**Robotic lawn mower, 180 mm cut**

**Who it is for**
- Owners of family gardens who want the lawn cut without being there. They buy in DIY stores and compare prices.
- We sell garden tools under our own name, with a hand assembly line and a repair network. The mower must come apart for repair with hand tools.

**What it must do**
- Cut a 180 mm swath inside a buried boundary wire.
- Cutting height set by hand, without tools, at least from 25 to 50 mm, in steps of 5 mm or finer.
- Drive at 0.3 m/s or more and climb a 40% slope.
- Run 100 minutes on a charge, at 18 V, with 80 W of rated motor power in total.
- Go home when it rains.

**Safety**
- Meet EN 50636-2-107.
- Blades stop when the mower is lifted or a large control on top is pressed.
- It turns back when it touches something, driving forward or in reverse.

**Size and handling**
- At most 420 mm wide, 620 mm long, 250 mm high and 8.5 kg.
- Carried with one hand.
- The owner changes blades and battery with a screwdriver.

**Environment**
- Outdoors all season in rain, wet cuttings and sun; IP55.

**Fits our dock**
- Two contacts at 20 mm centres, 115 mm above the ground, met by the nose. The dock gives 21.3 V and 3 A.

**Volume and cost**
- 20,000 a year.
- Cost matters a great deal: this is a cheap product in its class.

**Design reasoning**

## What the lawn asks

I size everything at the limit of 8.5 kg, or 83 N.

- **Climbing 40%:** 83 × 0.371 = 31 N for the slope, plus about 12 N of rolling drag in grass (coefficient 0.15). That makes 43 N.
- **Carrying:** 83 N, doubled to 170 N for a jerk.
- **Running into a stump:** the most that the drive can push before its wheels slip.
- **Power:** 80 W has to be shared between cutting and driving. I give the blades 50 W and each wheel 15 W.

## Choices that fix the layout

| Question | Chosen | Alternative | Why it loses |
|---|---|---|---|
| Steering | Two driven rear wheels, one caster | Steered front axle | Adds a steering motor and linkage, and can't turn on the spot. Uphill, weight moves to the rear wheels anyway |
| Wheel size | 200 mm | 150 mm | The guard passes under the axle. With the axle at 75 mm, the motor trough's underside is at 50.5 mm, level with the guard's top at a 40 mm cut, so 50 mm can't be reached |
| Cutter | Three small pivoted blades | Rigid steel bar, 180 × 40 × 2 mm | At 2,800 rpm the bar holds about 14 J. One 2.6 g blade holds 0.6 J and folds back |
| Height guide | Parallel arms on pins | Carriage on two rods | Lifted 57 mm off its centre, with gritty friction of 0.3, it needs bushes over 34 mm long and 40 mm of bare rod in wet cuttings |
| Touch and lift | Floating shell with magnets | Switches in the skirt | Each switch needs its own sealed passage. A magnet is read through the closed lid |

The guard is 258 mm wide and the wheels' inner faces are 278 mm apart, which leaves 10 mm on each side. That sets the 322 mm track.

## Driving and steering

At a 100 mm radius, 43 N shared by two wheels needs 2.1 N m each. The bought gearmotor gives 3 N m rated and 6 N m peak. Its 33 rpm makes 0.35 m/s.

The 12 mm shaft has one flat. At 6 N m the pressure on that flat peaks near 50 N/mm², too much for a polypropylene wheel. A sintered steel hexagon, 19 mm across flats, therefore sits between them and brings the peak in the plastic to about 5 N/mm².

The gearbox bearings carry the wheel, whose middle is 34 mm from the gearbox face. The maker has yet to confirm the side load allowed there: up to 42 N standing, and more in a jolt. Four screws on a 51 mm square hold each motor flange; the peak torque puts 6 / (4 × 0.036) = 42 N on each.

The caster is one bent 8 mm rod: stem, arm and axle. It turns in two sealed 608 bearings and the wheel runs on two more.

## Cutting without a transmission

The blade motor drives the disc directly. Its 0.17 N m at 2,800 rpm is 50 W. Blade tips run at 26 m/s on a 180 mm circle, and each blade pulls on its pivot with about 16 N. The guard's outer edge stands 39 mm outside the tips at the sides and 20 mm at the rear, where it is flat to let the battery out; toward the nose the guard is open, to let grass in.

## Height by a stepped cam

Two H-shaped arms, 95 mm between pins, keep the disc level. A finger on the motor cup rests on a cam under the dial, on the centre line. One turn would lift 50 mm; 288° gives cuts from 20 to 60 mm in steps of 2.5 mm.

Each step has a level land, so the deck's weight of about 10 N can't turn the dial. On the ramps between, the hand supplies 10 N × tan(30° + 11°) × 25 mm = 0.22 N m, plus the click and the seals.

The finger only rests on the cam, so the deck can ride up over a bump until the guard nears the tub at 64 mm. That leaves 24 mm of float at a 40 mm cut, but only 4 mm at 60 mm.

## Keeping the electronics dry

The tub and lid close on a foam cord. The blade motor sits in a cup below, joined to the dry room by a rubber bellows that follows the deck. I estimate its resistance at 2 N at the lowest cut, well under the deck's weight. Lip seals run on the three motors' shafts. Two membranes let the room breathe, each below a collar 6 mm high.

## A shell that feels

Four rubber stems carry the shell on sprung plungers. It can shift 5 mm, which I estimate takes 24 N, and lift 5 mm. Magnets in the shell move over Hall sensors under the lid. The tail's lip hangs 4.8 mm below the handle, so a hand lifts the shell before it takes the weight.

STOP is a rocker with its own magnet. Two comparators cut all three motor drivers without the controller.

## Pieces and how they are made

At 20,000 a year a mould pays for itself, and moulded bosses take thread-forming screws directly. Moulding asks for draft, even walls of about 2.5 mm and open sides.

| Pieces | Material | Process |
|---|---|---|
| Shell, trim, tail, drive and caster wheels, nose covers | PP | Injection moulding |
| Tub, battery cover, cradle, cup, guard, housing, cuff ring, handle, mount caps | PP-GF30 | Injection moulding |
| Arms, brackets, disc, motor flanges, caster housing | PA6-GF30 | Injection moulding |
| Lid, dial and its cap, STOP, wheel caps | ASA, for sun | Injection moulding |
| Cam, detent, plungers | Acetal, for sliding | Injection moulding |
| Treads | TPE | Moulded onto the wheels |
| Bellows, stems | EPDM | Compression moulding |
| Blades | Stainless 420 | Stamped, hardened, ground |
| Pins, electrodes | Stainless 304 | Cold headed |
| Caster stem | Stainless 304 | Bent rod |
| Hub | Aluminium 6061-T6 | Turned |
| Gaskets, battery pads | Foam | Die cut |
| Dial shaft | PA6 | Injection moulding |
| Wheel hexagons | Stainless steel | Sintered |
| Contacts | Phosphor bronze, nickel plated | Stamped |
| Blade screws | Steel 23MnB4, zinc plated | Cold headed |
| Springs | Stainless 304 | Coiled |
| Keypad, window | PET, PC | Die cut |
| Circuit boards | FR4 | Soldered |

Motors, battery, bearings, seals, connectors and all other screws are bought.

## Leads that move

The blade motor's lead makes a slack turn of 19 mm radius inside the bellows, for the deck's travel. Leads from the lid have loops that let it stand 85 mm above the tub while they are plugged in. Plugs differ in size by use.

## Building and repairing it

1. Fit both drives to the tub.
2. Build cup, blade motor, bellows, arms and brackets on the bench, and screw them in from below.
3. Add the housing, dial shaft, cam and detent.
4. Fit contacts, nose covers, caster, handle, cradle and boards.
5. Plug in the lid, close it, and fit the dial.
6. Fit battery, shell mounts, guard, disc and wheels.
7. Press the shell onto its stems.

Each blade comes off with one cross-head screw. The battery lies behind a cover with four.

## Against the brief

| Target | Verdict |
|---|---|
| 180 mm cut | Met: the blades' corners run at √(89.5² + 9²) = 90 mm radius |
| Boundary wire | Two coils on a board in the nose; to be tested |
| 25 to 50 mm, steps of 5 mm | Met: 20 to 60 mm, steps of 2.5 mm |
| 0.3 m/s | Met at 18 V: 0.35 m/s. Missed on a nearly empty pack: about 0.35 × 15 / 18 = 0.29 m/s at 15 V, so it needs a faster gear or a higher cut-off voltage |
| 40% slope | Torque met, 2.1 of 3 N m; grip on wet grass to be tested |
| 100 minutes | To be tested: with cells of 3.5 Ah, 18 V × 7 Ah = 126 Wh allows a mean of 76 W, and the blade motor alone takes 59 W at rated load. With the wheel motors' 43 W the charge would last only 74 minutes, so the mean draw in grass must be measured; above 76 W the pack must grow. Cells of 2.5 Ah would cost less, but their 90 Wh allows only 54 W |
| 18 V, 80 W | Met: 50 + 2 × 15 = 80 W, from 18 V motors |
| Size | Met: 380 × 546 × 227 mm |
| 8.5 kg | Met as drawn: 7.7 kg. The brakes still to come may add 0.8 kg at most; to be weighed with them |
| One-hand carrying | Handle met: about 32 N/mm² at 170 N, where PP-GF30 bears about 70 at room temperature and 45 at 60 °C. Lifted by the tail, the shell tips on its front mounts and the lip can rise 5 × 423 / 372 = 5.7 mm. It ends 4.8 mm below the handle, so the handle takes the weight; at 6 mm it would still hang under the handle, and the shell's rubber stems would take part of the pull. Much less than 5 mm would lift the shell too little to stop the blades. To be tested with a hand on the handle: its screws, the stems and the lift stop |
| IP55, a season outdoors, EN 50636-2-107 | To be tested |
| Stop when lifted or pressed | To be tested |
| Turn back on contact | Forward to be tested. Missed in reverse: I expect only 2 to 3 mm of shell movement before the bumper meets the handle. The bumper must stand farther behind the handle; how far has to be worked out from how much the tail bends and the shell tips under the push |
| Home in rain | Two electrodes on the lid; to be tested |
| Blades and battery by screwdriver | Blades met. Battery met: the guard's flat rear ends 4 mm ahead of the cover and 9 mm ahead of the pack, so both pass at any height of the deck. A round rim would reach 10 mm across the pack's way out, and a hand would have to hold the deck away from the chassis. The blades' shielding at the flat, 20 mm from their tips, has to be tested |
| Dock contacts | Place met: 20 mm apart, spanning 107 to 124 mm height; charging at 3 A to be tested. The contacts stand 27 mm inside the nose's port; the buyer has to tell us whether the dock reaches that far |
| Repair with hand tools | Met for screws, nuts and clips; welded, glued and moulded-on pieces are replaced together |
| Cheap | Not costed: moulds, bought parts and assembly time have to be priced before release |

One weak spot stays open: little float at the highest cut. If trials on bumpy lawns show the mower hanging on its guard, the tub needs more room above it. Three needs are missed: 0.3 m/s on a nearly empty pack, enough shell movement in reverse, and a brake on the wheels, which are held on a slope only by shorted motor windings, and only while the power is on. Switched off there, the mower can roll into someone: each wheel motor needs a spring-set brake that holds 31 × 0.1 / 2 = 1.6 N m at the wheel, which adds cost. Before the 120 : 1 gear that is 13 mN m. The brakes' length has to be worked out, as the two motors end only 54 mm apart, and so have their wiring and the current that holds them open.

The model below has neither the faster gear or higher cut-off voltage, nor the longer way in reverse, nor the brakes, and it can't be released without all three.

design.py (build123d, millimetres) builds the pieces and their assembly, and ends with product, the parts list, where each made piece names the folder of its shop programs. Its other words: bodies: what moves as one, the first standing still; joins: how the copies of a body hold; joints: a tree, each at 0 in the pose drawn; stops: copies that meet at the end of a range; loops: pins that close a linkage; rolls: how it runs on the floor; springs: their two ends; cables: drawn only; order: each copy with the way it comes from, and how far; show: about six seconds of the product at work; along: threaded on before the wire is fixed; slings: cloth or cord fast to two bodies; bends: pressed aside as the other moves; yearly: how many are made in a year; spec: the ratings, loads, sizes and flows of such a product; drives: what moves each axis. Part 1 of 4:

FILE: design.py
"""Robotic lawn mower with a 180 mm cut. Origin on the lawn under the rear axle, nose toward -y, +x is the mower's left."""
import functools
import math

from build123d import *


WALL = 2.5
SIDES = (1, -1)
DRAIN_W = 8  # of the notch that empties a cap or cover

# Axes
AXLE_Z = 100
SPINDLE_Y = -92
CUT_Z, CUT_LOW, CUT_HIGH, CUT_FLOAT = 40, 20, 60, 64  # as set, the dial's ends, and the highest that the deck floats
SWIVEL_Y, TRAIL, CASTER_R = -285, 26, 45
DIAL_Y = -174

# Shell: its feature lines from the skirt up to the console's opening, each the +x half from nose to tail
SKIRT_FOOT = [(0, -399, 40), (59, -396, 40), (116, -375, 40), (163, -328, 40), (186, -273, 40), (190, -220, 40), (191, -172, 40), (191, -143, 40), (191, -112, 40),
              (191, -66, 50), (185, -10, 100), (178, 46, 125), (166, 87, 138), (142, 114, 140), (103, 134, 142), (52, 143, 142), (0, 145, 142)]
SKIRT_TOP = [(0, -396, 72), (58, -393, 72), (114, -372, 72), (160, -326, 72), (183, -272, 72), (186, -220, 74), (186, -172, 83), (182, -143, 122), (176, -112, 174),
             (173, -66, 208), (171, -10, 220), (169, 42, 210), (160, 82, 186), (138, 110, 171), (102, 130, 170), (52, 139, 170), (0, 141, 170)]
LEDGE = [(0, -388, 82), (56, -385, 82), (110, -365, 82), (154, -322, 82), (175, -270, 82), (178, -221, 84), (175, -182, 93), (165, -156, 133), (148, -124, 180),
         (135, -76, 207), (128, -15, 220), (122, 36, 220), (110, 58, 217), (92, 72, 216), (68, 80, 216), (36, 83, 217), (0, 84, 217)]
TRIM_EDGE = [(0, -379, 134), (54, -376, 133), (105, -359, 121), (149, -319, 106), (170, -268, 100), (173, -222, 103), (168, -190, 114), (156, -159, 156), (137, -126, 188),
             (124, -78, 210), (117, -15, 221), (110, 30, 222), (99, 50, 221), (84, 63, 220), (62, 71, 220), (33, 74, 220), (0, 75, 220)]
SHOULDER = [(0, -371, 149), (52, -368, 149), (101, -351, 146), (142, -313, 142), (160, -264, 143), (161, -220, 147), (155, -188, 158), (144, -159, 175), (126, -126, 195),
            (114, -79, 212), (108, -16, 222), (101, 24, 223), (92, 42, 223), (78, 54, 222), (58, 61, 222), (31, 63, 222), (0, 64, 222)]
TRIM_INSIDE = [(0, -306, 186), (42, -304, 185), (78, -298, 180), (94, -284, 179), (104, -248, 187), (109, -212, 193), (108, -180, 198), (99, -150, 203), (87, -120, 208),
               (82, -78, 214), (81, -22, 221), (78, 2, 222), (72, 16, 222), (62, 25, 222), (47, 30, 222), (25, 32, 222), (0, 32, 222)]
BEZEL_TOP = [(0, -259, 201), (30, -258, 201), (55, -253, 200), (70, -243, 200), (80, -222, 201), (85, -198, 202), (85, -174, 204), (81, -148, 207), (75, -119, 211),
             (71, -78, 216), (70, -24, 223), (68, -3, 224), (63, 8, 224), (55, 15, 224), (43, 19, 224), (23, 21, 224), (0, 21, 224)]
BEZEL_FOOT = [(0, -238, 188), (26, -237, 188), (46, -233, 188), (57, -225, 188), (62, -210, 188), (64, -192, 188), (64, -172, 190), (63, -147, 192), (62, -118, 194),
              (61, -78, 195), (60, -27, 195), (59, -8, 195), (56, 1, 195), (50, 7, 195), (39, 11, 195), (21, 13, 195), (0, 13, 195)]
SHELL_WALL, TRIM_WALL, TRIM_GAP = 2.8, 2.2, 0.2
SKIRT_Z, REAR_RIM_Z = 50, 156
ARCH_AT, ARCH_R, ARCH_X = (-6, 97), 115, 105
PORT_W, PORT_Z, PORT_Y = 90, (107, 123), -387  # the dock's way in through the nose
VENTS = [[(-189, 137, 1), (-204, 118, 3), (-224, 114, 1.5), (-224, 134, 1.5)], [(-230, 134, 1.5), (-230, 113, 1.5), (-253, 111, 1.5), (-256, 132, 1.5)],
         [(-262, 132, 1.5), (-259, 111, 1.5), (-276, 111, 3), (-292, 132, 1)]]  # y, z, corner radius
TABS = [(0, -372, 0), *[(s * x, y, s * turn) for x, y, turn in ((93, -356, 24), (155, -262, 82), (139, -169, 112), (98, -40, 94), (76, 42, 140)) for s in SIDES]]  # x, y, turn
TAB_W, TAB_T, TRIM_GATE_Y = 11, 1.6, -380.7
TRIM_SCREWS, TRIM_BOSS_L, SUMP_FLOOR = [(26, -335, 165), (112, -170, 187), (96, -10, 214)], 8.5, 2.4  # x, y, and the end of the boss
PEEP_HOLES = [(119, -313, 22, 22, 0), (112, -342, 10, 15, 38), (165, -227, 2.4, 9, 90)]  # x, y, width, length, turn
GRIP_NOTCH, GRIP_Z = [(0, 90), (56, 90), (52, 59, 9), (0, 59)], 225
GRIP_BEAD, GRIP_BEAD_END = (3.5, 0.9), 71.5  # wide and high
NOSE_FIELD, NOSE_FIELD_DEEP = [(0, -310), (45, -308, 150), (88, -299, 3), (74, -361, 8), (40, -368, 100), (0, -369)], 0.5  # of the trim, between its two creases
TAIL_NOTCH = [(0, 180), (101, 180), (101, 133, 3), (80, 117, 8), (0, 120)]
TAIL_FRONT, TAIL_BACK = (116, [(0, 50), (99, 50, 2), (134, 158, 8), (84, 197, 16), (0, 198)]), (145, [(0, 54), (85, 54, 2), (99, 154, 6), (86, 165, 9), (0, 166)])
TAIL_EDGE = [(0, 121), (79, 118), (100.5, 134), (116, 127), (116, 60), (0, 60)]
TAIL_SCREW, TAIL_SCREW_Z, TAIL_FLOOR_Y = (58, 112), 178, 126.5
TAIL_CORNER, TAIL_CORNER_Z = (99, 120), 153.4  # a second, lower pair of screws, so that a push on the bumper moves the shell
TAIL_FLANGE, TAIL_RIB = 6.2, [(118, 170), (118, 102), (150, 86), (150, 170)]  # from a screw to its lug's flanges; the rib behind the bumper, from the side
TAIL_CROWN, TAIL_WAIST = [(96, 152), (111, 112)], [(90, 137, 12), (114, 112)]  # from above
TAIL_EAVES = [(100, 145), (170, 159)]  # the crown's underside
BUMPER_PLAN = [(99, 148, 16), (123, 112)]
BUMPER_FRONT, BUMPER_BACK = (110, [(0, 55), (140, 55), (140, 119), (95, 119, 2), (87, 129, 3), (0, 129)]), (150, [(0, 56), (139, 56), (139, 99), (85, 99, 2), (77, 109, 3), (0, 109)])
TAIL_LIP = (66.2, 72)  # its lower edge, behind the handle and at its sides
SHELL_RIBS = [((129, -242), (180, -242), 134), ((102, -321), (122, -345), 136)]  # inside the nose: from, to, lower edge

# Shell mounts
FRONT_MOUNT, REAR_MOUNT = (122, -277, -7), (113, 95, 0)  # x, y, turn
FRONT_MOUNT_SIZE, REAR_MOUNT_SIZE = (38, 46, 13), (34, 42, 12)  # width, length, screws from the middle
MOUNT_Z, MOUNT_TOP, FRONT_BULGE = 78, 104, 3
MOUNT_DRAIN, MOUNT_DRAIN_AT = (5, 12, 2), (-11, 0)  # in the floor under each stem: water and grit pass the plunger's guide by
PLUNGER_D, PLUNGER_Z, PLUNGER_TOP, SHELL_LIFT, SHELL_SHIFT = 7, 85, 121, 5, 5
STEM_Z, NECK_Z, BALL_D, BALL_Z = 110, 127, 12, 150
STEM_BEND = round(math.degrees(math.asin(SHELL_SHIFT / (BALL_Z - NECK_Z))), 1)

# Tub and lid
TUB = [(0, 104), (88, 104, 14), (88, 68, 8), (103, 52, 10), (103, -236, 14), (89, -254, 12), (87, -297, 20), (64, -329, 12), (36, -329, 7), (30, -357, 9), (0, -357)]
RIM_Z, RIM_W, FLANGE_T = 134, 5, 3
REAR_FLOOR, MID_FLOOR, NOSE_FLOOR, TROUGH_R = 77, 90, 108, 24.5
SEAL_D, SEAL_AT, SEAL_Z = 3, 1.1, 131.5
LID_SCREWS = [(40, 113.5), (112.5, 43), (112.5, -60), (112.5, -140), (112.5, -212), (66, -339)]
OUTRIGGERS = [[(60, -322), (76, -334), (124, -305), (130, -252), (105, -226), (80, -240)], [(80, 64), (100, 58), (120, 71), (120, 119), (76, 120), (70, 100)]]
PAD_X, PAD_HALF, PAD_Z, PAD_SCREW = 127, 32, 69, 25.5
WELL, WELL_TOP = [(0, -46), (77, -46, 55), (77, -249, 8), (0, -249)], 116
HOUSING_SCREWS, HOUSING_Z, HOUSING_TOP = [(30, -259), (87, -205), (87, -125), (64, -51)], 117, 166.5
HOUSING_PILOTS = (7.5, 13, 22, 22)  # their depths: each ends blind over the tub's floor
LID_TOP, LID_NOSE, DIAL_DECK, PANEL_DECK = 171, 150, 180, 187
CONSOLE = [(0, 26), (72, 26, 20), (72, -246, 24), (0, -246)]
PANEL_AT, PANEL_SIZE = (0, -94), (86, 58, 7)
DISPLAY_AT, WINDOW_SIZE = (0, -105), (66, 24, 3)
KEYPAD_T, WINDOW_T, KEYPAD_WINDOW, KEY_D = 0.2, 1, (60, 17, 3), 14  # the film gives over each key's hole
KEYS = [(x, -79) for x in (-27, -9, 9, 27)]
ELECTRODES = [(-48, -34), (-48, -22)]  # rain sensor
BUZZER_AT = (-34, 58)
BREATHERS = [(-BUZZER_AT[0], BUZZER_AT[1]), BUZZER_AT]  # under the shell's roof: their membranes pass air, and the buzzer's sound
BREATHER_D, BREATHER_H = 5, 6  # a collar keeps the water on the lid out of each
SMALL_GLAND = 1.1  # the depth that squeezes an O-ring of 1.5 mm cord

# Covers under the tub
PLATE = [(0, -221), (47, -221, 2), (47, -247, 3), (81, -247, 3), (81, -221, 2), (93, -221, 2), (91, -259), (87, -298, 20), (79, -311, 6), (71, -314, 2), (76, -334, 5), (66, -350, 5),
         (50, -339, 5), (43, -339, 2), (43, -317, 3), (0, -317)]
PLATE_Z, PLATE_CREASE, PLATE_SCREW, PLATE_SLOT = 98.5, -259, (74, -269), (31, -229)
NOSE, NOSE_Z, NOSE_SCREW = [(0, -319), (41, -319, 6), (33, -364, 5), (0, -364)], 89, (24, -346)
CONTACT_AT, CONTACT_W, CONTACT_T, CONTACT_H = (10, -338), 12, 0.8, 17
COVER = [(0, 22), (69, 22, 8), (103, 38, 5), (103, 70, 2), (95, 72), (95, 87, 3), (64, 99, 10), (0, 99)]
COVER_Z, COVER_PANEL_AT, COVER_PANEL = 75, (5, 61), (124, 68, 13)
COVER_SCREWS, COVER_STOP_D = [(-65, 31), (78, 36), (-63, 92), (62, 92)], 7.6
RIBS = [(11, 54, 91), (33, 52, 90), (55, 50, 89), (78, 45, 85), (99, 45, 68)]  # x, from y, to y
HANDLE_END, HANDLE_BEND, HANDLE_Y, HANDLE_Z, HANDLE_W = (83, 113), 50, 135, (71, 84), 9

# Battery
BAY_AT, BAY_SIZE = (0, 60.5), (101, 68.4, 4)
BAY_POCKET = (71, 66)  # beside the pack: a finger and a thumb reach its plug there
PACK_SIZE, PACK_Z = (98, 66.5, 37.5), 80.5
PAD_SIZE, PAD_AT, PAD_T = (20, 30, 2), (38, BAY_AT[1]), 8  # soft foam: squeezed by a quarter, the two press with 40 N, close to the cover's screws
PAD_SEAT = PACK_Z - PAD_T * 0.75
COVER_RIB, COVER_RIB_TOP = 2, 79.8
CRADLE_SCREWS, CRADLE_Z, CRADLE_TOP = [(61, 77), (-61, 44)], 104, PACK_Z + PACK_SIZE[2] + WALL

# Boards
BOARD_T = 1.6
MAIN_BOARD, MAIN_Z = [(0, 90), (82, 90, 4), (82, -22, 3), (44, -22, 2), (38, -38, 2), (0, -38)], 127
MAIN_SCREWS = [(30, -33), (42, 36), (42, 84)]
MOTOR_SOCKETS, BLADE_SOCKET, NOSE_SOCKET, BATTERY_SOCKET = [(60, -12), (-60, -12)], (0, -29), (-66, 30), (62, 46)
STOP_SOCKET, REAR_SOCKET, RAIN_SOCKET, PANEL_SOCKET = (25, 22), (64, 72), (-66, 68), (-14, 83)
NOSE_BOARD, NOSE_BOARD_Z = [(0, -305), (35, -305, 2), (35, -279, 2), (74, -279, 3), (74, -302, 3), (58, -324, 3), (0, -324)], 116.5
NOSE_BOARD_SCREWS, COILS = [(42, -298)], [(53, -313), (-53, -313)]
HARNESS_SOCKET, CHARGE_SOCKET, CHARGE_PITCH, BUMP_SOCKETS = (-60, -287), (0, -316), 3.96, [(24, -316), (-24, -316)]
DISPLAY_BOARD, DISPLAY_Z, DISPLAY_SCREWS, DISPLAY_LEAD = (88, 52, 3), 175.5, [(39, -115), (39, -73)], (-14, -71.5)
SENSOR_SIZE, SENSOR_SCREW, SENSOR_DROP, SENSOR_LEAD = (32, 14, 2), 11.5, 4.5, -3.8
SHELL_SENSORS = [(54, -299, LID_NOSE), (-54, -299, LID_NOSE), (0, 52, LID_TOP)]  # x, y, and the lid's top there
MAGNET_D, MAGNET_T, MAGNET_GAP, MAGNET_BOSS = 8, 3, 4, 11.6
FENCE_D, FENCE_H = MAGNET_BOSS + 2 * SHELL_SHIFT + 0.1, 10  # on the lid, round each magnet's boss: the shell's stop in a bump

# Wheels and their drives
TRACK, WHEEL_W, WHEEL_R, RIM_R, TREAD_R, CLEATS = 322, 44, 100, 86.5, 92, 24
SPOKES, DISH_Z = 5, 14
SPOKE = [(22, -16), (76, -7.5), (76, 7.5)]
INLAY = [(29, -19.5, 2), (63, -14, 2), (61, -23, 3), (37, -33, 3)]
GEARBOX_D, GEARMOTOR_L, GEARBOX_PCD, PILOT_D = 42, 100, 35, 22
SHAFT_D, SHAFT_FLAT, COUPLING_AF, COUPLING_X, COUPLING_L = 12, 4.5, 19, 138, 22
COUPLING_BORE = (SHAFT_D + 0.06, SHAFT_FLAT + 0.03)
MOTOR_FLANGE_T, SEAL_SEAT = 4, 3.5
FACE_GLAND = [(21.6, 0), (24.4, 0), (24.3, 1.55), (21.7, 1.55)]  # for an O-ring 44 x 2, at each motor

# Caster
CASTER_W, ROD_D, ROD_X, ROD_Z, ROD_BEND, ROD_END, ROD_TOP = 55, 8, 35, 93, 8, -23, 141
CASTER_FLANGE, CASTER_FLANGE_Y, CASTER_SCREW = (70, 21, 3), -4, 27
SWIVEL_BEARINGS, AXLE_BEARING = (107, 122), 4
COLLAR_D, COLLAR_T, SHIM_T, BEARING_W = 12, 3, 1, 7
SEAT_R, SEAT_FLOAT = 10.95, 0.24  # the shoulders are shorter than the spacers, and each nut shuts its bearings in

# Deck
GUARD_R, GUARD_Z, GUARD_ROOF, GUARD_WALL_TOP = 129, 32, 58, 42
GUARD_FRONT = [(0, -208), (33, -208, 6), (58, -221, 6), (140, -221), (140, -260), (0, -260)]
GUARD_PROFILE = [(-240, 74), (-189, 58), (-56, 58), (-53, 55), (-17, 49.5), (3.5, 47.5), (12, 26.6)]  # the roof's underside and the rear wall's inside
GUARD_BACK = [(18.5, 52), (17.6, 34), (5.6, 22), (70, 22), (70, 52)]  # kept free behind the rim, for the battery and its cover to pass
GUARD_SCREW, GUARD_CIRCLE = (36, -197), 38.5
DISC_R, DISC_Z, DISH_R, DISC_CROWN, DISC_PCD, DISC_TURN = 81, 41, (25, 53), 48, 26, 95
BLADE_SIZE, BLADE_PIVOT, BLADE_CIRCLE, BLADE_TURN, BLADE_HOLE = (18, 36, 0.6), 11, 64.5, 5, 5.3
HUB_R, HUB_Z, HUB_T, HUB_NOSE, HUB_TOP = 18, 50.5, 7.5, (8, 43), 60
CUP_Z, CUP_FLOOR, CUP_R, CUP_TOP, SPINDLE_SEAL_Z = 67, 70, 32, 104, 60.6
MOTOR_D, MOTOR_L, MOTOR_PCD, SPINDLE_D = 52, 52, 36, 8
ARM_X, ARM_L, ARM_TILT, ARM_W, EYE_R = 64, 95, -5, 7.4, 5.5
PIVOT_Y, PIVOT_Z = -236, (113, 139)
DECK_PIN_Y, DECK_PIN_DROP = PIVOT_Y + ARM_L * math.cos(math.radians(ARM_TILT)), ARM_L * math.sin(math.radians(ARM_TILT))
PIN_D, PIN_GRIP, CHEEK_X, CHEEK_T = 5, 16.2, 6, 3.8
# The deck's weight pulls the upper arm and pushes the lower. Each pin and each cheek's hole is set off that way by its play, so the disc hangs level
EYE_PLAY, CHEEK_PLAY, ARM_PULL = 0.2, 0.1, (-1, 1)
BRACKET_SCREWS, BRACKET_SCREW_Y, BRACKET_FOOT = (-8, 8), -259, 4.2
BELLOWS_FOLDS, BELLOWS_R, BELLOWS_WALL, CUFF, CUFF_T = 5, (30, 43), 0.9, 8, 1.6
CUFF_SEAT, CUFF_BEAD, CUFF_SCREW = HOUSING_TOP - 1.8, 0.7, (41, SPINDLE_Y)  # the upper cuff stands in a hole of the housing's roof
LEAD_R = 19  # the slack turn of the blade motor's lead
LEAD_CLIP, CLIP_SCREW = Pos(10, -55.8, 172) * Rot(0, 0, 19.4), (8.5, 0, 1)  # where it is held

# Height setting
CLICKS, CLICK_R, CLICK_NOTCH, CLICK_W, CLICK_Z = 20, 16.5, (18.6, 3), 7, HOUSING_TOP + 0.1  # the click wheel; a notch's centre and radius
CAM_R, CAM_Z, CAM_LEAD, CAM_LAND = 26, 100, 50, (-2.8, 5.2)
FINGER_Z, FINGER_D, FINGER_L = 131, 8, 16
JOURNAL_D, JOURNAL_FLAT, CAM_SHOULDER, CAM_SOCKET = 10, 3.5, 155, 147
DIAL_R, DIAL_Z, DIAL_TOP, DIAL_RIBS, DIAL_SHAFT_TOP = 34, 182, 206, 44, 198
DIAL_CAP_R, DIAL_CAP_T = 25, 2
DIAL_HOOKS, HOOK_W, HOOK_T, HOOK_BARB = [(1, 15), (-1, 18)], 6, 1.1, 0.5  # side, and outer face from the middle: two hooks hold and clock the cap
HOOK_L = DIAL_TOP - DIAL_CAP_T - DIAL_SHAFT_TOP
DIAL_SWING = 180 * (CUT_HIGH - CUT_LOW) / CAM_LEAD
DETENT_R, DETENT_L, DETENT_SCREWS = 23, 25, [(0, 0), (0, 9)]
DETENT_PLACE = Pos(0, DIAL_Y) * Rot(0, 0, -7 * 360 / CLICKS) * Pos(DETENT_R, DETENT_L)

# STOP button
STOP_Y, STOP_TILT, STOP_FRONT, STOP_BACK, STOP_SKIRT = -44, 5, -12, 48, -6
STOP_Z = PANEL_DECK - STOP_FRONT * math.sin(math.radians(STOP_TILT)) - STOP_SKIRT * math.cos(math.radians(STOP_TILT))
STOP_TRAVEL, STOP_EAR, STOP_PIN_L, STOP_SPRING_Y, STOP_MAGNET_Y, STOP_SEAT = 6.2, 22, 55, 20, 37, 12
STOP_CLIPS, STOP_THROAT, STOP_SLIT = (STOP_EAR - 3, 12), 2.5, 3.5  # four stiff clips keep the button on its pin against the spring

# Thread-forming screws: pilot hole, clearance hole, boss
TINY, SMALL, MEDIUM, LARGE = (1.75, 2.5, 5), (2.3, 3.2, 6), (2.8, 3.9, 7), (3.1, 4.3, 8)


def both(half):
    """A whole outline from its +x half."""
    return [*half, *[(-p[0], *p[1:]) for p in reversed(half) if p[0]]]


def grown(corners, grow=0.0):
    """Corners (x, y) or (x, y, radius), moved outward by grow and listed counterclockwise."""
    spots = [Vector(c[0], c[1]) for c in corners]
    hand = math.copysign(1, sum(a.cross(b).Z for a, b in zip(spots, spots[1:] + spots[:1])))
    moved = []
    for k, corner in enumerate(corners):
        come, go = (spots[k] - spots[k - 1]).normalized(), (spots[(k + 1) % len(spots)] - spots[k]).normalized()
        out = Vector((come + go).Y, -(come + go).X) * (hand * grow / (1 + come.dot(go)))
        radius = max(corner[2] + grow * math.copysign(1, hand * come.cross(go).Z), 0.6) if len(corner) > 2 else 0
        if abs(come.cross(go).Z) > 1e-9:
            moved.append((corner[0] + out.X, corner[1] + out.Y, radius))
    return moved if hand > 0 else moved[::-1]


def outline(corners, grow=0.0):
    """A sketch through such corners."""
    corners = grown(corners, grow)
    with BuildSketch() as sketch:
        Polygon(*[(x, y) for x, y, _ in corners], align=None)
        for x, y, radius in corners:
            if radius:
                fillet(sketch.vertices().sort_by_distance((x, y))[0], radius)
    return sketch.sketch


def oblong(width, length, radius, at=((0, 0),), turn=0):
    """A sketch of rounded rectangles."""
    with BuildSketch() as sketch:
        with Locations(*at):
            RectangleRounded(width, length, radius, rotation=turn) if radius else Rectangle(width, length, rotation=turn)
    return sketch.sketch


def pad(sketch, root, tip, draft=1.0, mode=Mode.ADD, plane=Plane.XY):
    """Extrudes a sketch from the level root to the level tip along the plane's normal; it narrows by draft on the way."""
    way = plane.z_dir * math.copysign(1, tip - root)
    faces = [plane.offset(root) * face for face in sketch.faces()]
    return extrude([face if face.normal_at().dot(way) > 0 else -face for face in faces], amount=abs(tip - root), taper=draft, mode=mode)


def pins(spots, diameter, root, tip, draft=0.5, mode=Mode.ADD, plane=Plane.XY):
    """Round bosses from root to tip, with that diameter at the tip."""
    length = abs(tip - root)
    wide = diameter / 2 + length * math.tan(math.radians(draft))
    base = plane.offset(min(root, tip))
    radii = (wide, diameter / 2) if tip > root else (diameter / 2, wide)
    pin = Solid.make_cone(*radii, length) if draft else Solid.make_cylinder(wide, length)
    return add([base * Pos(x, y) * pin for x, y in spots], mode=mode)


def bores(spots, diameter, mouth, floor, draft=0.5, plane=Plane.XY):
    """Round holes from mouth to floor, with that diameter at the floor."""
    return pins(spots, diameter, mouth, floor, draft, Mode.SUBTRACT, plane)


def across(corners, half=400, mode=Mode.ADD):
    """Extrudes a side view (y, z) to both sides of the centre line."""
    return pad(outline(corners), -half, half, 0, mode, Plane.YZ)


def turned(profile, mode=Mode.ADD, at=(0, 0)):
    """Revolves a profile (radius, z) about the upright axis through at."""
    return revolve(Pos(*at) * (Plane.XZ * outline(profile)), Axis((*at, 0), (0, 0, 1)), mode=mode)


def circle_of(radius, count, start=0, at=(0, 0)):
    return [(at[0] + radius * math.cos(a), at[1] + radius * math.sin(a)) for a in (math.radians(start + 360 * k / count) for k in range(count))]


def pair(*spots):
    """Each spot on both sides of the centre line."""
    return [(s * x, y) for x, y in spots for s in SIDES]


def mirrored_ends(line):
    return [Vector(-line[1].X, line[1].Y, line[1].Z), *line, Vector(-line[-2].X, line[-2].Y, line[-2].Z)]


def fair(line):
    """A feature line with a point between each two of its own."""
    p = mirrored_ends([Vector(*q) for q in line])
    return [q for a, b, c, d in zip(p, p[1:], p[2:], p[3:]) for q in (b, (b + c) * 0.5625 - (a + d) * 0.0625)] + [p[-2]]


def lifted(lines, crowns, height):
    """The control lines of a skin (feature lines, and a crown line between each two), moved outward by height."""
    lines = [fair(line) for line in lines]
    along = [[(b - a).normalized() for a, b in zip(p, p[2:])] for p in map(mirrored_ends, lines)]
    net, ends = [lines[0]], []
    for a, b, ta, tb, crown in zip(lines, lines[1:], along, along[1:], crowns):
        mid = [(p + q) / 2 + (s + t).cross(q - p).normalized() * (2 * crown * (q - p).length) for p, q, s, t in zip(a, b, ta, tb)]
        ends.append(([s.cross(m - p).normalized() for p, m, s in zip(a, mid, ta)], [t.cross(q - m).normalized() for q, m, t in zip(b, mid, tb)]))
        net += [mid, b]
    normals = [ends[0][0], *[n for band in ends for n in band], ends[-1][1]]
    return [[p + (m + n) * (height / (1 + m.dot(n))) for p, m, n in zip(line, normals[k], normals[k + 1])] for k, line in enumerate(net)]


def strips(net, blends):
    """A skin as strips of three lines each: a crowned band between each two feature lines, and a blend over each crease."""
    def on(a, m, b, t):
        return a * (1 - t) ** 2 + m * (2 * t * (1 - t)) + b * t * t

    bands = []
    for k in range(len(net) // 2):
        rows = [(a, m, b, min(blends[k] / (b - a).length, 0.3), 1 - min(blends[k + 1] / (b - a).length, 0.3)) for a, m, b in zip(*net[2 * k:2 * k + 3])]
        band = [[on(a, m, b, t0 + (t1 - t0) * f) for a, m, b, t0, t1 in rows] for f in (0, 0.5, 1)]
        if k and blends[k]:
            bands.append([bands[-1][2], [on(a, m, b, 0.5) for a, m, b in zip(bands[-1][2], net[2 * k], band[0])], band[0]])
        bands.append(band)
    return bands


def skin_faces(bands):
    """Lofts each strip, on both sides of the centre line."""
    def curve(line):
        return Wire([Edge.make_spline(line, [Vector(line[1].X, 0, 0), Vector(-line[-2].X, 0, 0)], parameters=list(range(len(line))), scale=False)])

    faces = [face for band in bands for face in Shell.make_loft([curve(line) for line in band]).faces()]
    return faces + [face.mirror(Plane.YZ) for face in faces]


def walled(outer, inner):
    """The solid between two skins."""
    return Solid(Shell(skin_faces([*outer, [outer[-1][2], inner[-1][2]], *inner, [inner[0][0], outer[0][0]]]))).fix()


def room_under(bands):
    """The solid between a skin and the lawn."""
    edge, hole = ([Vector(p.X, p.Y, 0) for p in line] for line in (bands[0][0], bands[-1][2]))
    return walled(bands, [[edge, [(a + b) / 2 for a, b in zip(edge, hole)], hole]])


def underside(body, at):
    return min(p.Z for p, _ in body.find_intersection_points(Axis((at.X, at.Y, 0), (0, 0, 1))))


def sloped(profile, rise, below=-40):
    """A side view that is closed toward the level below, with its line (y, z) moved up by rise."""
    line = [Vector(*p) for p in profile]
    normals = [Vector(-(b - a).Y, (b - a).X).normalized() for a, b in zip(line, line[1:])]
    moved = [p + (m + n) * (rise / (1 + m.dot(n))) for p, m, n in zip(line, normals[:1] + normals, normals + normals[-1:])]
    return [*[(p.X, p.Y) for p in moved], (moved[-1].X, below), (moved[0].X, below)]


def d_shape(diameter, flat):
    """A sketch of a shaft with one flat, so far from its axis toward +x."""
    with BuildSketch() as sketch:
        Circle(diameter / 2)
        with Locations((flat + diameter, 0)):
            Rectangle(2 * diameter, 2 * diameter, mode=Mode.SUBTRACT)
    return sketch.sketch


def hexagon(flats):
    with BuildSketch() as sketch:
        RegularPolygon(flats / 2, 6, major_radius=False)
    return sketch.sketch


def bar(a, b, width):
    """A sketch of a rib from a to b."""
    return oblong(math.dist(a, b), width, 0, [((a[0] + b[0]) / 2, (a[1] + b[1]) / 2)], math.degrees(math.atan2(b[1] - a[1], b[0] - a[0])))


def drain(at, rim, floor):
    """The room of a notch in a cap's wall, from its rim down to its floor."""
    with BuildPart() as notch:
        pad(oblong(DRAIN_W, DRAIN_W, 0, [at]), rim, floor, 3)
    return notch.part


def mount_places(mount):
    x, y, turn = mount
    return [Location((x, y, 0), (0, 0, turn)), Location((-x, y, 0), (0, 0, 180 - turn))]


def mount_screws(mount, size):
    return [tuple((place * Pos(0, s * size[2])).position)[:2] for place in mount_places(mount) for s in SIDES]


POSTS = pair(FRONT_MOUNT[:2], REAR_MOUNT[:2])


# ---- Shell, trim and tail

def shell_skin(height):
    step = [tuple(Vector(*a) + (Vector(*b) - Vector(*a)).normalized() * 3 + Vector(0, 0, TRIM_GAP + TRIM_WALL)) for a, b in zip(TRIM_INSIDE, BEZEL_TOP)]
    lines = [SKIRT_FOOT, SKIRT_TOP, LEDGE, TRIM_EDGE, SHOULDER, TRIM_INSIDE, step, BEZEL_TOP, BEZEL_FOOT]
    return strips(lifted(lines, (0, 0.035, 0, 0.02, 0.06, 0, 0.02, 0), height), (0, 2.5, 3, 0, 5, 0, 0, 2.5, 0))


def trim_skin(height):
    return strips(lifted([TRIM_EDGE, SHOULDER, TRIM_INSIDE], (0.02, 0.06), height), (0, 5, 0))


@functools.cache
def shell_body():
    return walled(shell_skin(0), shell_skin(-SHELL_WALL))


@functools.cache
def trim_body():
    return walled(trim_skin(TRIM_GAP + TRIM_WALL), trim_skin(TRIM_GAP))


def shell_opening():
    """All that lies under the shell's rim and in its wheel arches."""
    rim = [(-480, -20), (240, -20), (240, REAR_RIM_Z), (0, REAR_RIM_Z), (-40, SKIRT_Z), (-480, SKIRT_Z)]
    with BuildSketch() as side:
        add(outline(rim))
        with Locations(ARCH_AT):
            Circle(ARCH_R)
        fillet(side.vertices().sort_by_distance((ARCH_R, REAR_RIM_Z))[0], 24)
    with BuildPart() as opening:
        across(rim, ARCH_X)
        for s in SIDES:
            pad(side.sketch, s * ARCH_X, s * 260, 0, plane=Plane.YZ)
    return opening.part


def charging_port(grow=0.0):
    return oblong(PORT_W + 2 * grow, PORT_Z[1] - PORT_Z[0] + 2 * grow, 6 + grow, [(0, sum(PORT_Z) / 2)])


def tab_places():
    """Each of the trim's tabs, at the level where it comes out under the shell; its +y points inboard."""
    places = [Location((x, y, 0), (0, 0, turn)) for x, y, turn in TABS]
    edges = [[underside(shell_body(), (place * Pos(s * TAB_W / 2, TAB_T / 2 + 0.1)).position) for s in SIDES] for place in places]
    return [place * Pos(0, 0, min(levels) - 0.1) for place, levels in zip(places, edges)]


def shell_windows():
    """The slots for the tabs, and the holes through which the trim shows from below."""
    with BuildPart() as windows:
        for place in tab_places():
            pad(oblong(TAB_W + 2, 5.8, 0, [(0, -2)]), -32, 10, 0, plane=Plane(place))
        for x, y, width, length, turn in PEEP_HOLES:
            for s in SIDES:
                pad(oblong(width, length, width / 2 - 0.5, [(s * x, y)], s * turn), 100, 176, 0)
    return windows.part


def make_shell():
    with BuildPart() as fittings:
        ball = BALL_D / 2
        for at in POSTS:  # sockets with a bead that strips off its pin
            for a, b in zip(circle_of(7, 3, 90, at), circle_of(16, 3, 90, at)):
                pad(bar(a, b, 2.4), 215, BALL_Z + 10, 0.5)
            pins([at], BALL_D + 4, 215, BALL_Z - 7)
            turned([(0, BALL_Z - 8), (ball + 1, BALL_Z - 8), (ball - 0.22, BALL_Z - 3), (ball - 0.22, BALL_Z - 1.6), (ball, BALL_Z - 0.8), (ball - 0.03, BALL_Z + 2), (ball - 0.7, BALL_Z + 3),
                    (ball - 1.3, 215), (0, 215)], Mode.SUBTRACT, at)
        pins(pair(TAIL_SCREW), LARGE[2], 210, TAIL_SCREW_Z)
        pad(oblong(2.4, 14, 0, pair((TAIL_SCREW[0], TAIL_SCREW[1] - 9))), 215, TAIL_SCREW_Z + 3, 0.5)
        bores(pair(TAIL_SCREW), LARGE[0] - 0.4, TAIL_SCREW_Z, 210)
        pins(pair(TAIL_CORNER), LARGE[2], 200, TAIL_CORNER_Z)
        for boss, post in zip(pair(TAIL_CORNER), pair(REAR_MOUNT[:2])):  # a web from each corner boss to the rear socket
            pad(bar(boss, tuple(Vector(*post) + (Vector(*boss) - Vector(*post)).normalized() * 7)[:2], 2.4), 200, TAIL_CORNER_Z + 1.5, 0.5)
        bores(pair(TAIL_CORNER), LARGE[0] - 0.4, TAIL_CORNER_Z, TAIL_CORNER_Z + 32)
        for x, y, level in SHELL_SENSORS:
            r, seat = MAGNET_D / 2, level + MAGNET_GAP  # the magnet snaps in behind a bead
            pins([(x, y)], MAGNET_BOSS, 230, seat - 1)
            for a, b in zip(circle_of(5, 4, 45, (x, y)), circle_of(16, 4, 45, (x, y))):
                pad(bar(a, b, 2.6), 230, level + FENCE_H + 2, 0.5)
            turned([(0, seat - 1), (r + 0.1, seat - 1), (r - 0.22, seat - 0.3), (r - 0.22, seat), (r + 0.02, seat), (r + 0.02, seat + MAGNET_T), (r - 0.8, seat + MAGNET_T), (r - 1.6, 230), (0, 230)],
                   Mode.SUBTRACT, (x, y))
        for x, y, z in TRIM_SCREWS:
            pins(pair((x, y)), MEDIUM[2] + 4.6, 230, z - SUMP_FLOOR, 1)
        for a, b, edge in SHELL_RIBS:
            for ends in zip(pair(a), pair(b)):
                pad(bar(*ends, 2.5), 190, edge, 0.5)
        add(room_under(shell_skin(-SHELL_WALL / 2)), mode=Mode.INTERSECT)
    with BuildPart() as grip:
        pad(oblong(103, 21, 8, [(0, 71.5)]), GRIP_Z - 8, GRIP_Z, 8)
        fillet(grip.faces().sort_by(Axis.Z)[-1].edges(), 1.5)
        pad(charging_port(3), 372, -PORT_Y, 2, plane=Plane.XZ)  # the port's lip
        add(room_under(shell_skin(-SHELL_WALL / 2)), mode=Mode.SUBTRACT)
    with BuildPart() as shell:
        add(shell_body())
        add([shell_opening(), shell_windows()], mode=Mode.SUBTRACT)
        pad(outline(both(TAIL_NOTCH)), 140, 220, 0, Mode.SUBTRACT)
        add([fittings.part, grip.part])
        for x, y, z in TRIM_SCREWS:
            bores(pair((x, y)), MEDIUM[2] + 0.6, z + 20, z, 1)
            bores(pair((x, y)), MEDIUM[1], z, z - SUMP_FLOOR, 0)
        pad(charging_port(0.3), -PORT_Y, 370, 1, Mode.SUBTRACT, Plane.XZ)
        pad(oblong(97, 15, 5, [(0, 71.5)]), GRIP_Z - 10, GRIP_Z - WALL, 8, Mode.SUBTRACT)
    return shell.part


def make_trim():
    with BuildPart() as tabs:
        for place in tab_places():
            pad(oblong(TAB_W + 0.3, TAB_T + 0.3, 0), 20, -5, 0.6, plane=Plane(place))
        for x, y, z in TRIM_SCREWS:
            pins(pair((x, y)), MEDIUM[2], 235, z)
            bores(pair((x, y)), MEDIUM[0], z, z + TRIM_BOSS_L, 0)
        add(room_under(trim_skin(TRIM_GAP + TRIM_WALL / 2)), mode=Mode.INTERSECT)
    with BuildPart() as bead:  # round the grip
        add(walled(trim_skin(TRIM_GAP + TRIM_WALL + GRIP_BEAD[1]), trim_skin(TRIM_GAP + TRIM_WALL / 2)))
        pad(outline(both(GRIP_NOTCH), GRIP_BEAD[0] + 2), GRIP_Z - 4, GRIP_Z + 4, 25, Mode.INTERSECT)
        across([(40, 200), (GRIP_BEAD_END, 200), (GRIP_BEAD_END - 3, 240), (40, 240)], mode=Mode.INTERSECT)
    with BuildPart() as field:
        add(walled(trim_skin(TRIM_GAP + TRIM_WALL + 1), trim_skin(TRIM_GAP + TRIM_WALL - NOSE_FIELD_DEEP)))
        pad(outline(both(NOSE_FIELD)), 130, 200, 0, Mode.INTERSECT)
    with BuildPart() as trim:
        add([trim_body(), bead.part])
        add(field.part, mode=Mode.SUBTRACT)
        for s in SIDES:
            for vent in VENTS:
                pad(outline(vent), s * 200, s * 140, 0, Mode.SUBTRACT, Plane.YZ)
        pad(outline(both(GRIP_NOTCH)), 240, 200, 0, Mode.SUBTRACT)
        across([(-400, 120), (TRIM_GATE_Y, 120), (TRIM_GATE_Y, 150), (-400, 150)], 60, Mode.SUBTRACT)  # a land for the gate
        add(tabs.part)
    return trim.part


def tail_body(inset):
    """A crown that continues the shell, a waist under it, and the bumper."""
    with BuildPart() as bumper:
        loft([Plane.XZ.offset(-y) * outline(both(half), -inset * 1.1) for y, half in (BUMPER_FRONT, BUMPER_BACK)], ruled=True)
        pad(outline(both(BUMPER_PLAN), -inset), 40, 140, 0, Mode.INTERSECT)
    with BuildPart() as body:
        loft([Plane.XZ.offset(-y) * outline(both(half), -inset * k) for (y, half), k in ((TAIL_FRONT, 1.4), ((TAIL_BACK[0] - inset, TAIL_BACK[1]), 0.5))], ruled=True)
        if not inset:
            fillet(body.faces().sort_by(Axis.Y)[-1].edges().filter_by_position(Axis.Z, 140, 200), 2)
        pad(outline(both(TAIL_CROWN), -inset), 140, 200, 0, Mode.INTERSECT)
        across(sloped(TAIL_EAVES, inset), mode=Mode.SUBTRACT)
        pad(outline(both(TAIL_WAIST), -inset), 90, 160, 0)
        add(bumper.part)
    return body.part


def tail_opening():
    """All that lies ahead of the tail's edge, and under it."""
    with BuildPart() as opening:
        pad(outline(both(TAIL_EDGE)), REAR_RIM_Z - 0.5, 240, 0)
        across([(60, 20), (190, 20), (190, TAIL_LIP[0] - 1), (TAIL_BACK[0], TAIL_LIP[0]), (TAIL_FLOOR_Y, TAIL_LIP[1]), (TAIL_FLOOR_Y, REAR_RIM_Z), (60, REAR_RIM_Z)], 200)
    return opening.part


def make_tail():
    """Open below, so that fingers close round the handle. Its lip hangs 4.8 under the handle: a hand lifts the shell, and so stops the blades, before it bears the mower."""
    with BuildPart() as tail:
        add(tail_body(0))
        add(tail_body(WALL), mode=Mode.SUBTRACT)
        add(tail_opening(), mode=Mode.SUBTRACT)
        with BuildPart(mode=Mode.PRIVATE) as lugs:  # each a channel
            pad(oblong(16, 3.2, 0, pair((TAIL_SCREW[0], TAIL_SCREW_Z - 1.37))), -138, 6 - TAIL_SCREW[1], 0.5, plane=Plane.XZ)
            pad(oblong(2.6, 22, 0, pair(*[(TAIL_SCREW[0] + s * TAIL_FLANGE, TAIL_SCREW_Z - 12.4) for s in SIDES])), -143.5, 5.5 - TAIL_SCREW[1], 0.5, plane=Plane.XZ)
            bores(pair(TAIL_SCREW), LARGE[1], 190, 170, 0)
            across([(100, 213.5), (150, 158.5), (150, 155.5), (100, 175.5)], mode=Mode.INTERSECT)
        with BuildPart(mode=Mode.PRIVATE) as braces:  # each a rib down to the bumper, and a shelf from it to the corner screw
            rib, end = TAIL_SCREW[0] + TAIL_FLANGE, TAIL_CORNER[0] + 5.7
            pad(oblong(1.8, 100, 0, pair((rib, 128))), -148, -110, 0.5, plane=Plane.XZ)
            across(TAIL_RIB, mode=Mode.INTERSECT)
            pad(oblong(end - rib, 3.2, 0, pair(((rib + end) / 2, TAIL_CORNER_Z - 1.37))), -146, 5.5 - TAIL_CORNER[1], 0.5, plane=Plane.XZ)
            bores(pair(TAIL_CORNER), LARGE[1], TAIL_CORNER_Z + 2, TAIL_CORNER_Z - 5, 0)
            add(tail_body(WALL / 2) + tail_opening(), mode=Mode.INTERSECT)
        add([lugs.part, braces.part])
    return tail.part


def mount_drain(size, bulge):
    """In the cap's inboard wall."""
    return drain((2 - size[0] / 2 - bulge, 0), MOUNT_TOP, MOUNT_Z + 2)


def mount_cup(size, bulge):
    """The cap under a shell mount; its inboard side is -x."""
    width, length, screw = size
    plan = [(width / 2, -length / 2, 10), (width / 2, length / 2, 10), (-width / 2, length / 2, 5), (-width / 2 - bulge, 0, 30), (-width / 2, -length / 2, 5)]
    with BuildPart() as cup:
        pad(outline(plan), MOUNT_TOP, MOUNT_Z, 2)
        fillet(cup.faces().sort_by(Axis.Z)[0].edges(), 2)
        with BuildPart(mode=Mode.PRIVATE) as ribs:  # a bead round the floor, and a rib on each side of a screw
            pad(outline(plan, -2.8), MOUNT_Z + 0.5, MOUNT_Z - 1, 10)
            pad(outline(plan, -4.8), MOUNT_Z - 1, MOUNT_Z + 0.5, 10, Mode.SUBTRACT)
            pad(oblong(1.8, 10, 0, [(a * 5.8, b * (length / 2 - 8.5)) for a in SIDES for b in SIDES]), MOUNT_Z + 0.5, MOUNT_Z - 1, 10)
        add(ribs.part)
        pad(outline(plan, -2), MOUNT_TOP, MOUNT_Z + 2, 2, Mode.SUBTRACT)
        inner, outer = screw - 4.2, length / 2 - 1.6
        pad(oblong(12, outer - inner + 1.8, 3, [(0, s * (outer + inner - 1.8) / 2) for s in SIDES]), MOUNT_Z + 1.5, MOUNT_Z + 6)
        pad(oblong(8.4, 20, 4, [(0, s * (inner + 10)) for s in SIDES]), MOUNT_Z - 1, MOUNT_Z + 4, 2, Mode.SUBTRACT)
        bores([(0, s * screw) for s in SIDES], MEDIUM[1], MOUNT_Z, MOUNT_Z + 7, 0)
        pins([(0, 0)], 8, MOUNT_Z + 1, PLUNGER_Z)
        bores([(0, 0)], 4.4, PLUNGER_Z, MOUNT_Z + 2)
        add(mount_drain(size, bulge), mode=Mode.SUBTRACT)
    return cup.part


def make_front_mount():
    return mount_cup(FRONT_MOUNT_SIZE, FRONT_BULGE)


def make_rear_mount():
    return mount_cup(REAR_MOUNT_SIZE, 0)


def make_plunger():
    r, top = PLUNGER_D / 2, PLUNGER_TOP - PLUNGER_Z
    with BuildPart() as plunger:
        turned([(0, 0), (7, 0), (7, WALL), (r, WALL), (r, top - 7), (r - 0.5, top - 7), (r - 0.5, top - 4), (r, top - 4), (r, top - 3), (r - 1, top), (0, top)])
        bores([(0, 0)], 2.9, 0, top - 2.5)
    return plunger.part


def make_stem():  # 80 Shore A: four of them give 5 mm at 24 N, and under 2 mm on a 45% slope
    r, seat, height = PLUNGER_D / 2, PLUNGER_TOP - STEM_Z, BALL_Z - STEM_Z
    with BuildPart() as stem:
        turned([(0, seat), (r - 1, seat), (r - 0.1, seat - 3), (r - 0.1, seat - 4), (r - 0.5, seat - 4), (r - 0.5, seat - 7), (r - 0.1, seat - 7), (r - 0.1, 0.6), (r + 0.5, 0),
                (7.5, 0, 0.8), (7.5, seat), (7, seat + 4), (7, height - 11, 2), (3.6, height - 8.5, 2), (3.6, height - 2), (0, height - 2)])
        with Locations((0, 0, height)):
            Sphere(BALL_D / 2 + 0.2)  # squeezed in its socket
    return stem.part


def coil(outer, wire, length):
    with BuildPart() as spring:
        turned([(outer / 2 - wire, 0), (outer / 2, 0), (outer / 2, length), (outer / 2 - wire, length)])
    return spring.part


LIFT_SPRING = (13.4, 0.8, MOUNT_TOP - PLUNGER_Z - WALL)  # outside, wire, fitted length


def make_lift_spring():
    return coil(*LIFT_SPRING)


# ---- Chassis

def tub_body(inset):
    floor = [(-420, NOSE_FLOOR), (-214, NOSE_FLOOR), (-196, MID_FLOOR), (0, MID_FLOOR), (0.2, 86), (21.7, 86), (22, REAR_FLOOR), (140, REAR_FLOOR)]
    with BuildPart() as body:
        pad(outline(both(TUB), -inset), RIM_Z, 70, 1.5)
        with BuildSketch(Plane.YZ):
            add(outline(sloped(floor, inset, 160)))
            with Locations((0, AXLE_Z)):
                Circle(TROUGH_R - inset)
        extrude(amount=150, both=True, mode=Mode.INTERSECT)
    return body.part


def bay_corners():
    """The opening under the pack, and the pocket through which its lead and plug pass."""
    (width, length, radius), (x, y) = BAY_SIZE, BAY_POCKET
    front, back = BAY_AT[1] - length / 2, BAY_AT[1] + length / 2
    return [(-width / 2, front, radius), (x, front, 8), (x, y, 3), (width / 2, y, 2), (width / 2, back, radius), (-width / 2, back, radius)]


def motor_pocket():
    """The hollow of the +x motor pad, with the way in for the gearmotor."""
    corners = [(a * PAD_SCREW, AXLE_Z + b * PAD_SCREW) for a in SIDES for b in SIDES]
    with BuildPart() as pocket:
        pad(oblong(56, 55, 3, [(0, AXLE_Z - 0.5)]), PAD_X, 104, 0.75, plane=Plane.YZ)
        pins([(0, AXLE_Z)], 2 * TROUGH_R, 103, PAD_X, mode=Mode.SUBTRACT, plane=Plane.YZ)
        pins(corners, LARGE[2], 103, PAD_X, mode=Mode.SUBTRACT, plane=Plane.YZ)
        pins([(0, AXLE_Z)], GEARBOX_D + 1, PAD_X, 97, plane=Plane.YZ)
        pins(corners, LARGE[0] - 0.2, PAD_X, 105, plane=Plane.YZ)
        pad(oblong(2 * PAD_HALF + 6, RIM_Z - PAD_Z + 3, 0, [(0, (RIM_Z + PAD_Z - 3) / 2)]), PAD_X, PAD_X + 8, 0, plane=Plane.YZ)
    return pocket.part


def bracket_screws():
    return pair(*[(ARM_X + x, BRACKET_SCREW_Y) for x in BRACKET_SCREWS])


def caster_screws():
    return pair((CASTER_SCREW, SWIVEL_Y + CASTER_FLANGE_Y))

def make_tub():
    mounts = [(place, size) for mount, size in ((FRONT_MOUNT, FRONT_MOUNT_SIZE), (REAR_MOUNT, REAR_MOUNT_SIZE)) for place in mount_places(mount)]
    under_mounts = mount_screws(FRONT_MOUNT, FRONT_MOUNT_SIZE) + mount_screws(REAR_MOUNT, REAR_MOUNT_SIZE)
    under_nose = [*pair(PLATE_SCREW, NOSE_SCREW), *bracket_screws()]
    ledge = RIM_Z - FLANGE_T
    with BuildPart() as inside:  # the well of the deck, the caster's tower and the bosses
        pad(outline(both(WELL), 3.6), 84, WELL_TOP, 0.75)
        pins(pair(*HOUSING_SCREWS), MEDIUM[2], 84, HOUSING_Z)
        pins([(0, SWIVEL_Y)], 32, NOSE_FLOOR, 145.5, 1)
        pins(under_nose, MEDIUM[2], NOSE_FLOOR, NOSE_FLOOR + 13)
        pins(pair(*NOSE_BOARD_SCREWS), SMALL[2], NOSE_FLOOR, NOSE_BOARD_Z)
        pins(COVER_SCREWS, LARGE[2], REAR_FLOOR, REAR_FLOOR + 14)
        pins(CRADLE_SCREWS, LARGE[2], REAR_FLOOR, CRADLE_Z)
        for y in (-85, -165):
            pad(oblong(25, 1.8, 0, pair((90 if y < -100 else 89.5, y))), MID_FLOOR, 110, 0.5)
        add(tub_body(1), mode=Mode.INTERSECT)
        pins([(0, SWIVEL_Y)], 32, RIM_Z - 1, 145.5, 1)
    with BuildPart() as tub:
        add(tub_body(0))
        pad(outline(both(TUB), RIM_W), RIM_Z, RIM_Z - 6.5)
        for s in SIDES:
            pad(oblong(31, 2 * PAD_HALF, 3, [(s * 115, 0)]), RIM_Z, PAD_Z, 1.5)
            for plate in OUTRIGGERS:
                pad(outline([(s * x, y) for x, y in plate]), RIM_Z, ledge)
            for a, b in (((70, -318), (112, -300)), ((100, -234), (120, -255)), ((84, 82), (97, 82)), ((80, 98), (HANDLE_END[0], 109)), ((86, 113), (99, 113))):
                pad(bar((s * a[0], a[1]), (s * b[0], b[1]), 2.2), ledge, 112, 0.5)
        for place, (width, length, _) in mounts:
            pad(oblong(width + 8, length + 8, 12), RIM_Z, MOUNT_TOP, 7.5, plane=Plane(place))
        pins(pair(*LID_SCREWS), 14, RIM_Z, ledge, 1)
        pins(pair(*LID_SCREWS), LARGE[2], ledge, RIM_Z - 15)
        pins(pair(HANDLE_END), 12, RIM_Z, HANDLE_Z[1])
        add(tub_body(WALL), mode=Mode.SUBTRACT)
        add(inside.part)
        pad(outline(both(WELL), 0.4), 84, WELL_TOP + 0.1, 0.75, Mode.SUBTRACT)
        bores([(0, SWIVEL_Y)], 27, NOSE_FLOOR, 143, 1)
        pad(outline(bay_corners()), REAR_FLOOR - 1, REAR_FLOOR + 4, 0, Mode.SUBTRACT)
        with BuildPart(mode=Mode.PRIVATE) as groove:
            pad(outline(both(TUB), SEAL_AT + 1.65), RIM_Z, SEAL_Z - SEAL_D / 2)
            pad(outline(both(TUB), SEAL_AT - 1.55), SEAL_Z - SEAL_D / 2, RIM_Z, 1, Mode.SUBTRACT)
        pad(oblong(17, 59, 1.5, pair((PAD_X - 11, 0))), RIM_Z, ledge - 1.7, 1, Mode.SUBTRACT)
        add([groove.part, motor_pocket(), motor_pocket().mirror(Plane.YZ)], mode=Mode.SUBTRACT)
        for place, (width, length, _) in mounts:
            pad(oblong(width + 3, length + 3, 9.5), RIM_Z, MOUNT_TOP + WALL, 7.5, Mode.SUBTRACT, Plane(place))
            pad(oblong(*MOUNT_DRAIN, [MOUNT_DRAIN_AT]), MOUNT_TOP + WALL, MOUNT_TOP, 1, Mode.SUBTRACT, Plane(place))
        pins(under_mounts, MEDIUM[2], MOUNT_TOP, MOUNT_Z + 6)
        pins(POSTS, 11, MOUNT_TOP, PLUNGER_Z + WALL + SHELL_LIFT)
        bores(POSTS, PLUNGER_D + 0.25, MOUNT_TOP + WALL, PLUNGER_Z + WALL + SHELL_LIFT)
        bores(under_mounts, MEDIUM[0] - 0.2, MOUNT_Z + 6, MOUNT_TOP)
        bores(pair(HANDLE_END), 8, RIM_Z, HANDLE_Z[1] + WALL)
        bores(pair(HANDLE_END), LARGE[1], HANDLE_Z[1] + 3, HANDLE_Z[1], 0)
        bores(pair(*LID_SCREWS), LARGE[0] - 0.1, RIM_Z, RIM_Z - 13)
        for spot, depth in zip(HOUSING_SCREWS, HOUSING_PILOTS):
            bores(pair(spot), MEDIUM[0] - 0.2, HOUSING_Z, HOUSING_Z - depth)
        bores(under_nose, MEDIUM[0] - 0.1, NOSE_FLOOR, NOSE_FLOOR + 11)
        bores(pair(*NOSE_BOARD_SCREWS), SMALL[0], NOSE_BOARD_Z, NOSE_FLOOR + 1.4, 0)
        bores(COVER_SCREWS, LARGE[0] - 0.1, REAR_FLOOR, REAR_FLOOR + 12)
        bores(CRADLE_SCREWS, LARGE[0] - 0.3, CRADLE_Z, REAR_FLOOR + 3)
        bores(pair(CONTACT_AT), 3.2, NOSE_FLOOR, NOSE_FLOOR + 3, 0)
        bores(pair(CONTACT_AT), 7, NOSE_FLOOR, NOSE_FLOOR + SMALL_GLAND, 0)  # O-ring 3 x 1.5
        bores(caster_screws(), MEDIUM[1], NOSE_FLOOR, NOSE_FLOOR + 3, 0)
        bores(caster_screws(), 8, NOSE_FLOOR, NOSE_FLOOR + SMALL_GLAND, 0)  # O-ring 4 x 1.5
    return tub.part


def lid_body(inset):
    with BuildPart() as console:
        pad(outline(both(CONSOLE), -inset), LID_TOP - 3, PANEL_DECK, 6)
        across(sloped([(-260, DIAL_DECK), (-130, DIAL_DECK), (-125, PANEL_DECK), (40, PANEL_DECK)], -inset), mode=Mode.INTERSECT)
    with BuildPart() as body:
        pad(outline(both(TUB), -inset), RIM_Z, LID_TOP + 1, 4)
        across(sloped([(-400, LID_NOSE), (-274, LID_NOSE), (-258, LID_TOP), (130, LID_TOP)], -inset), mode=Mode.INTERSECT)
        add(console.part)
    return body.part


def sensor_places():
    """Where each Hall board's upper face hangs under the lid."""
    return [(x, y, level - WALL - SENSOR_DROP) for x, y, level in [*SHELL_SENSORS, (0, STOP_Y + STOP_MAGNET_Y, PANEL_DECK)]]


def display_screws():
    return pair(*DISPLAY_SCREWS)


def make_lid():
    dial, under_panel = (0, DIAL_Y), PANEL_DECK - WALL
    with BuildSketch() as dial_stop:
        with Locations(dial):
            Circle(30.2)
            Circle(27.6, mode=Mode.SUBTRACT)
        add(outline([dial, *[circle_of(60, 1, -90 + s * (DIAL_SWING + 2.3), dial)[0] for s in SIDES]]), mode=Mode.INTERSECT)
    with BuildPart() as tongue:
        pad(outline(both(TUB), SEAL_AT + 0.9), RIM_Z, SEAL_Z + 0.6, 3)
        pad(outline(both(TUB), SEAL_AT - 0.8), SEAL_Z + 0.6, RIM_Z, 3, Mode.SUBTRACT)
    with BuildPart() as lid:
        add(lid_body(0))
        pad(outline(both(TUB), RIM_W), RIM_Z, RIM_Z + FLANGE_T)
        pins(pair(*LID_SCREWS), 14, RIM_Z, RIM_Z + FLANGE_T, 1)
        add(lid_body(WALL), mode=Mode.SUBTRACT)
        add(tongue.part)
        bores(pair(*LID_SCREWS), LARGE[1], RIM_Z, RIM_Z + FLANGE_T, 0)
        # the dial's scale, its collar with the O-ring's seat, and the arc whose ends stop it
        turned([(DIAL_R + 1, DIAL_DECK), (DIAL_R + 1.1, DIAL_DECK + 1.5), (DIAL_R + 8, DIAL_DECK + 1.5), (DIAL_R + 9, DIAL_DECK)], at=dial)
        turned([(DIAL_R + 2.6, DIAL_DECK - WALL), (DIAL_R + 3, DIAL_DECK - 1.2), (DIAL_R + 6.5, DIAL_DECK - 1.2), (DIAL_R + 7.5, DIAL_DECK - WALL)], Mode.SUBTRACT, dial)
        for k in range(9):
            angle = -90 + DIAL_SWING * (k / 4 - 1)
            pad(oblong(5, 1.2, 0, circle_of(DIAL_R + 4.6, 1, angle, dial), angle), DIAL_DECK + 1.6, DIAL_DECK + 1.1, 0, Mode.SUBTRACT)
        pins([dial], 18, DIAL_DECK, DIAL_DECK + 5, 1)
        pad(dial_stop.sketch, DIAL_DECK, DIAL_DECK + 7)
        pins([dial], 15, DIAL_DECK - WALL, CLICK_Z + 3.3)  # keeps the dial's shaft down
        bores([dial], JOURNAL_D + 0.45, DIAL_DECK + 5, CLICK_Z + 3.3)
        bores([dial], JOURNAL_D + 3.3, DIAL_DECK + 5, DIAL_DECK + 2.4, 0)
        # the keypad's recess, the display's window and the keys
        pad(oblong(PANEL_SIZE[0] + 0.6, PANEL_SIZE[1] + 0.6, PANEL_SIZE[2], [PANEL_AT]), PANEL_DECK, PANEL_DECK - KEYPAD_T, 0, Mode.SUBTRACT)
        pad(oblong(WINDOW_SIZE[0] + 0.6, WINDOW_SIZE[1] + 0.6, WINDOW_SIZE[2], [DISPLAY_AT]), PANEL_DECK, PANEL_DECK - KEYPAD_T - WINDOW_T, 0, Mode.SUBTRACT)
        pad(oblong(WINDOW_SIZE[0] - 4, WINDOW_SIZE[1] - 4, 2, [DISPLAY_AT]), PANEL_DECK, under_panel, 0, Mode.SUBTRACT)
        bores(KEYS, KEY_D, PANEL_DECK, under_panel, 0)
        bores(ELECTRODES, ELECTRODE[2] + 0.15, PANEL_DECK, under_panel, 0)
        pins(BREATHERS, BREATHER_D + 3.2, LID_TOP, LID_TOP + BREATHER_H, 1)
        bores(BREATHERS, BREATHER_D, LID_TOP + BREATHER_H, LID_TOP - WALL)
        # ears and spring spigot of the STOP button
        pad(oblong(3.4, 9, 1, pair((STOP_EAR, STOP_Y))), PANEL_DECK, STOP_Z + 4)
        bores([(STOP_Y, STOP_Z)], 3.2, -STOP_EAR - 3, STOP_EAR + 3, 0, Plane.YZ)
        pins([(0, STOP_Y + STOP_SPRING_Y - 1)], 4.4, PANEL_DECK, PANEL_DECK + 4, 3)
        for x, y, level in SHELL_SENSORS:  # the fences, each with two drains
            with BuildPart(mode=Mode.PRIVATE) as fence:
                pins([(x, y)], FENCE_D + 4, level, level + FENCE_H, 1)
                bores([(x, y)], FENCE_D, level + FENCE_H, level)
                pad(oblong(FENCE_D + 10, 2.4, 0, [(x, y)]), level + FENCE_H, level, 1, Mode.SUBTRACT)
            add(fence.part)
        # bosses of the display board and the Hall boards
        pins(display_screws(), SMALL[2], under_panel + 0.1, DISPLAY_Z + BOARD_T)
        bores(display_screws(), SMALL[0], DISPLAY_Z, under_panel, 0)
        for x, y, z in sensor_places():
            spots = [(x + s * SENSOR_SCREW, y) for s in SIDES]
            pins(spots, TINY[2], z + SENSOR_DROP + 0.1, z)
            bores(spots, TINY[0], z, z + SENSOR_DROP + 1, 0)
    return lid.part


def make_lid_seal():
    path = outline(both(TUB), SEAL_AT).wire()
    with BuildPart() as seal:
        with BuildSketch(Plane(path @ 0, z_dir=path % 0)):
            Circle(SEAL_D / 2)
        sweep(path=path)
    return seal.part


def plate_reliefs():
    """Where the brackets' feet pass the plate's rim."""
    with BuildPart() as reliefs:
        pad(oblong(34, 8, 0, pair((ARM_X, -248))), NOSE_FLOOR, NOSE_FLOOR - BRACKET_FOOT - 0.3, 2)
    return reliefs.part
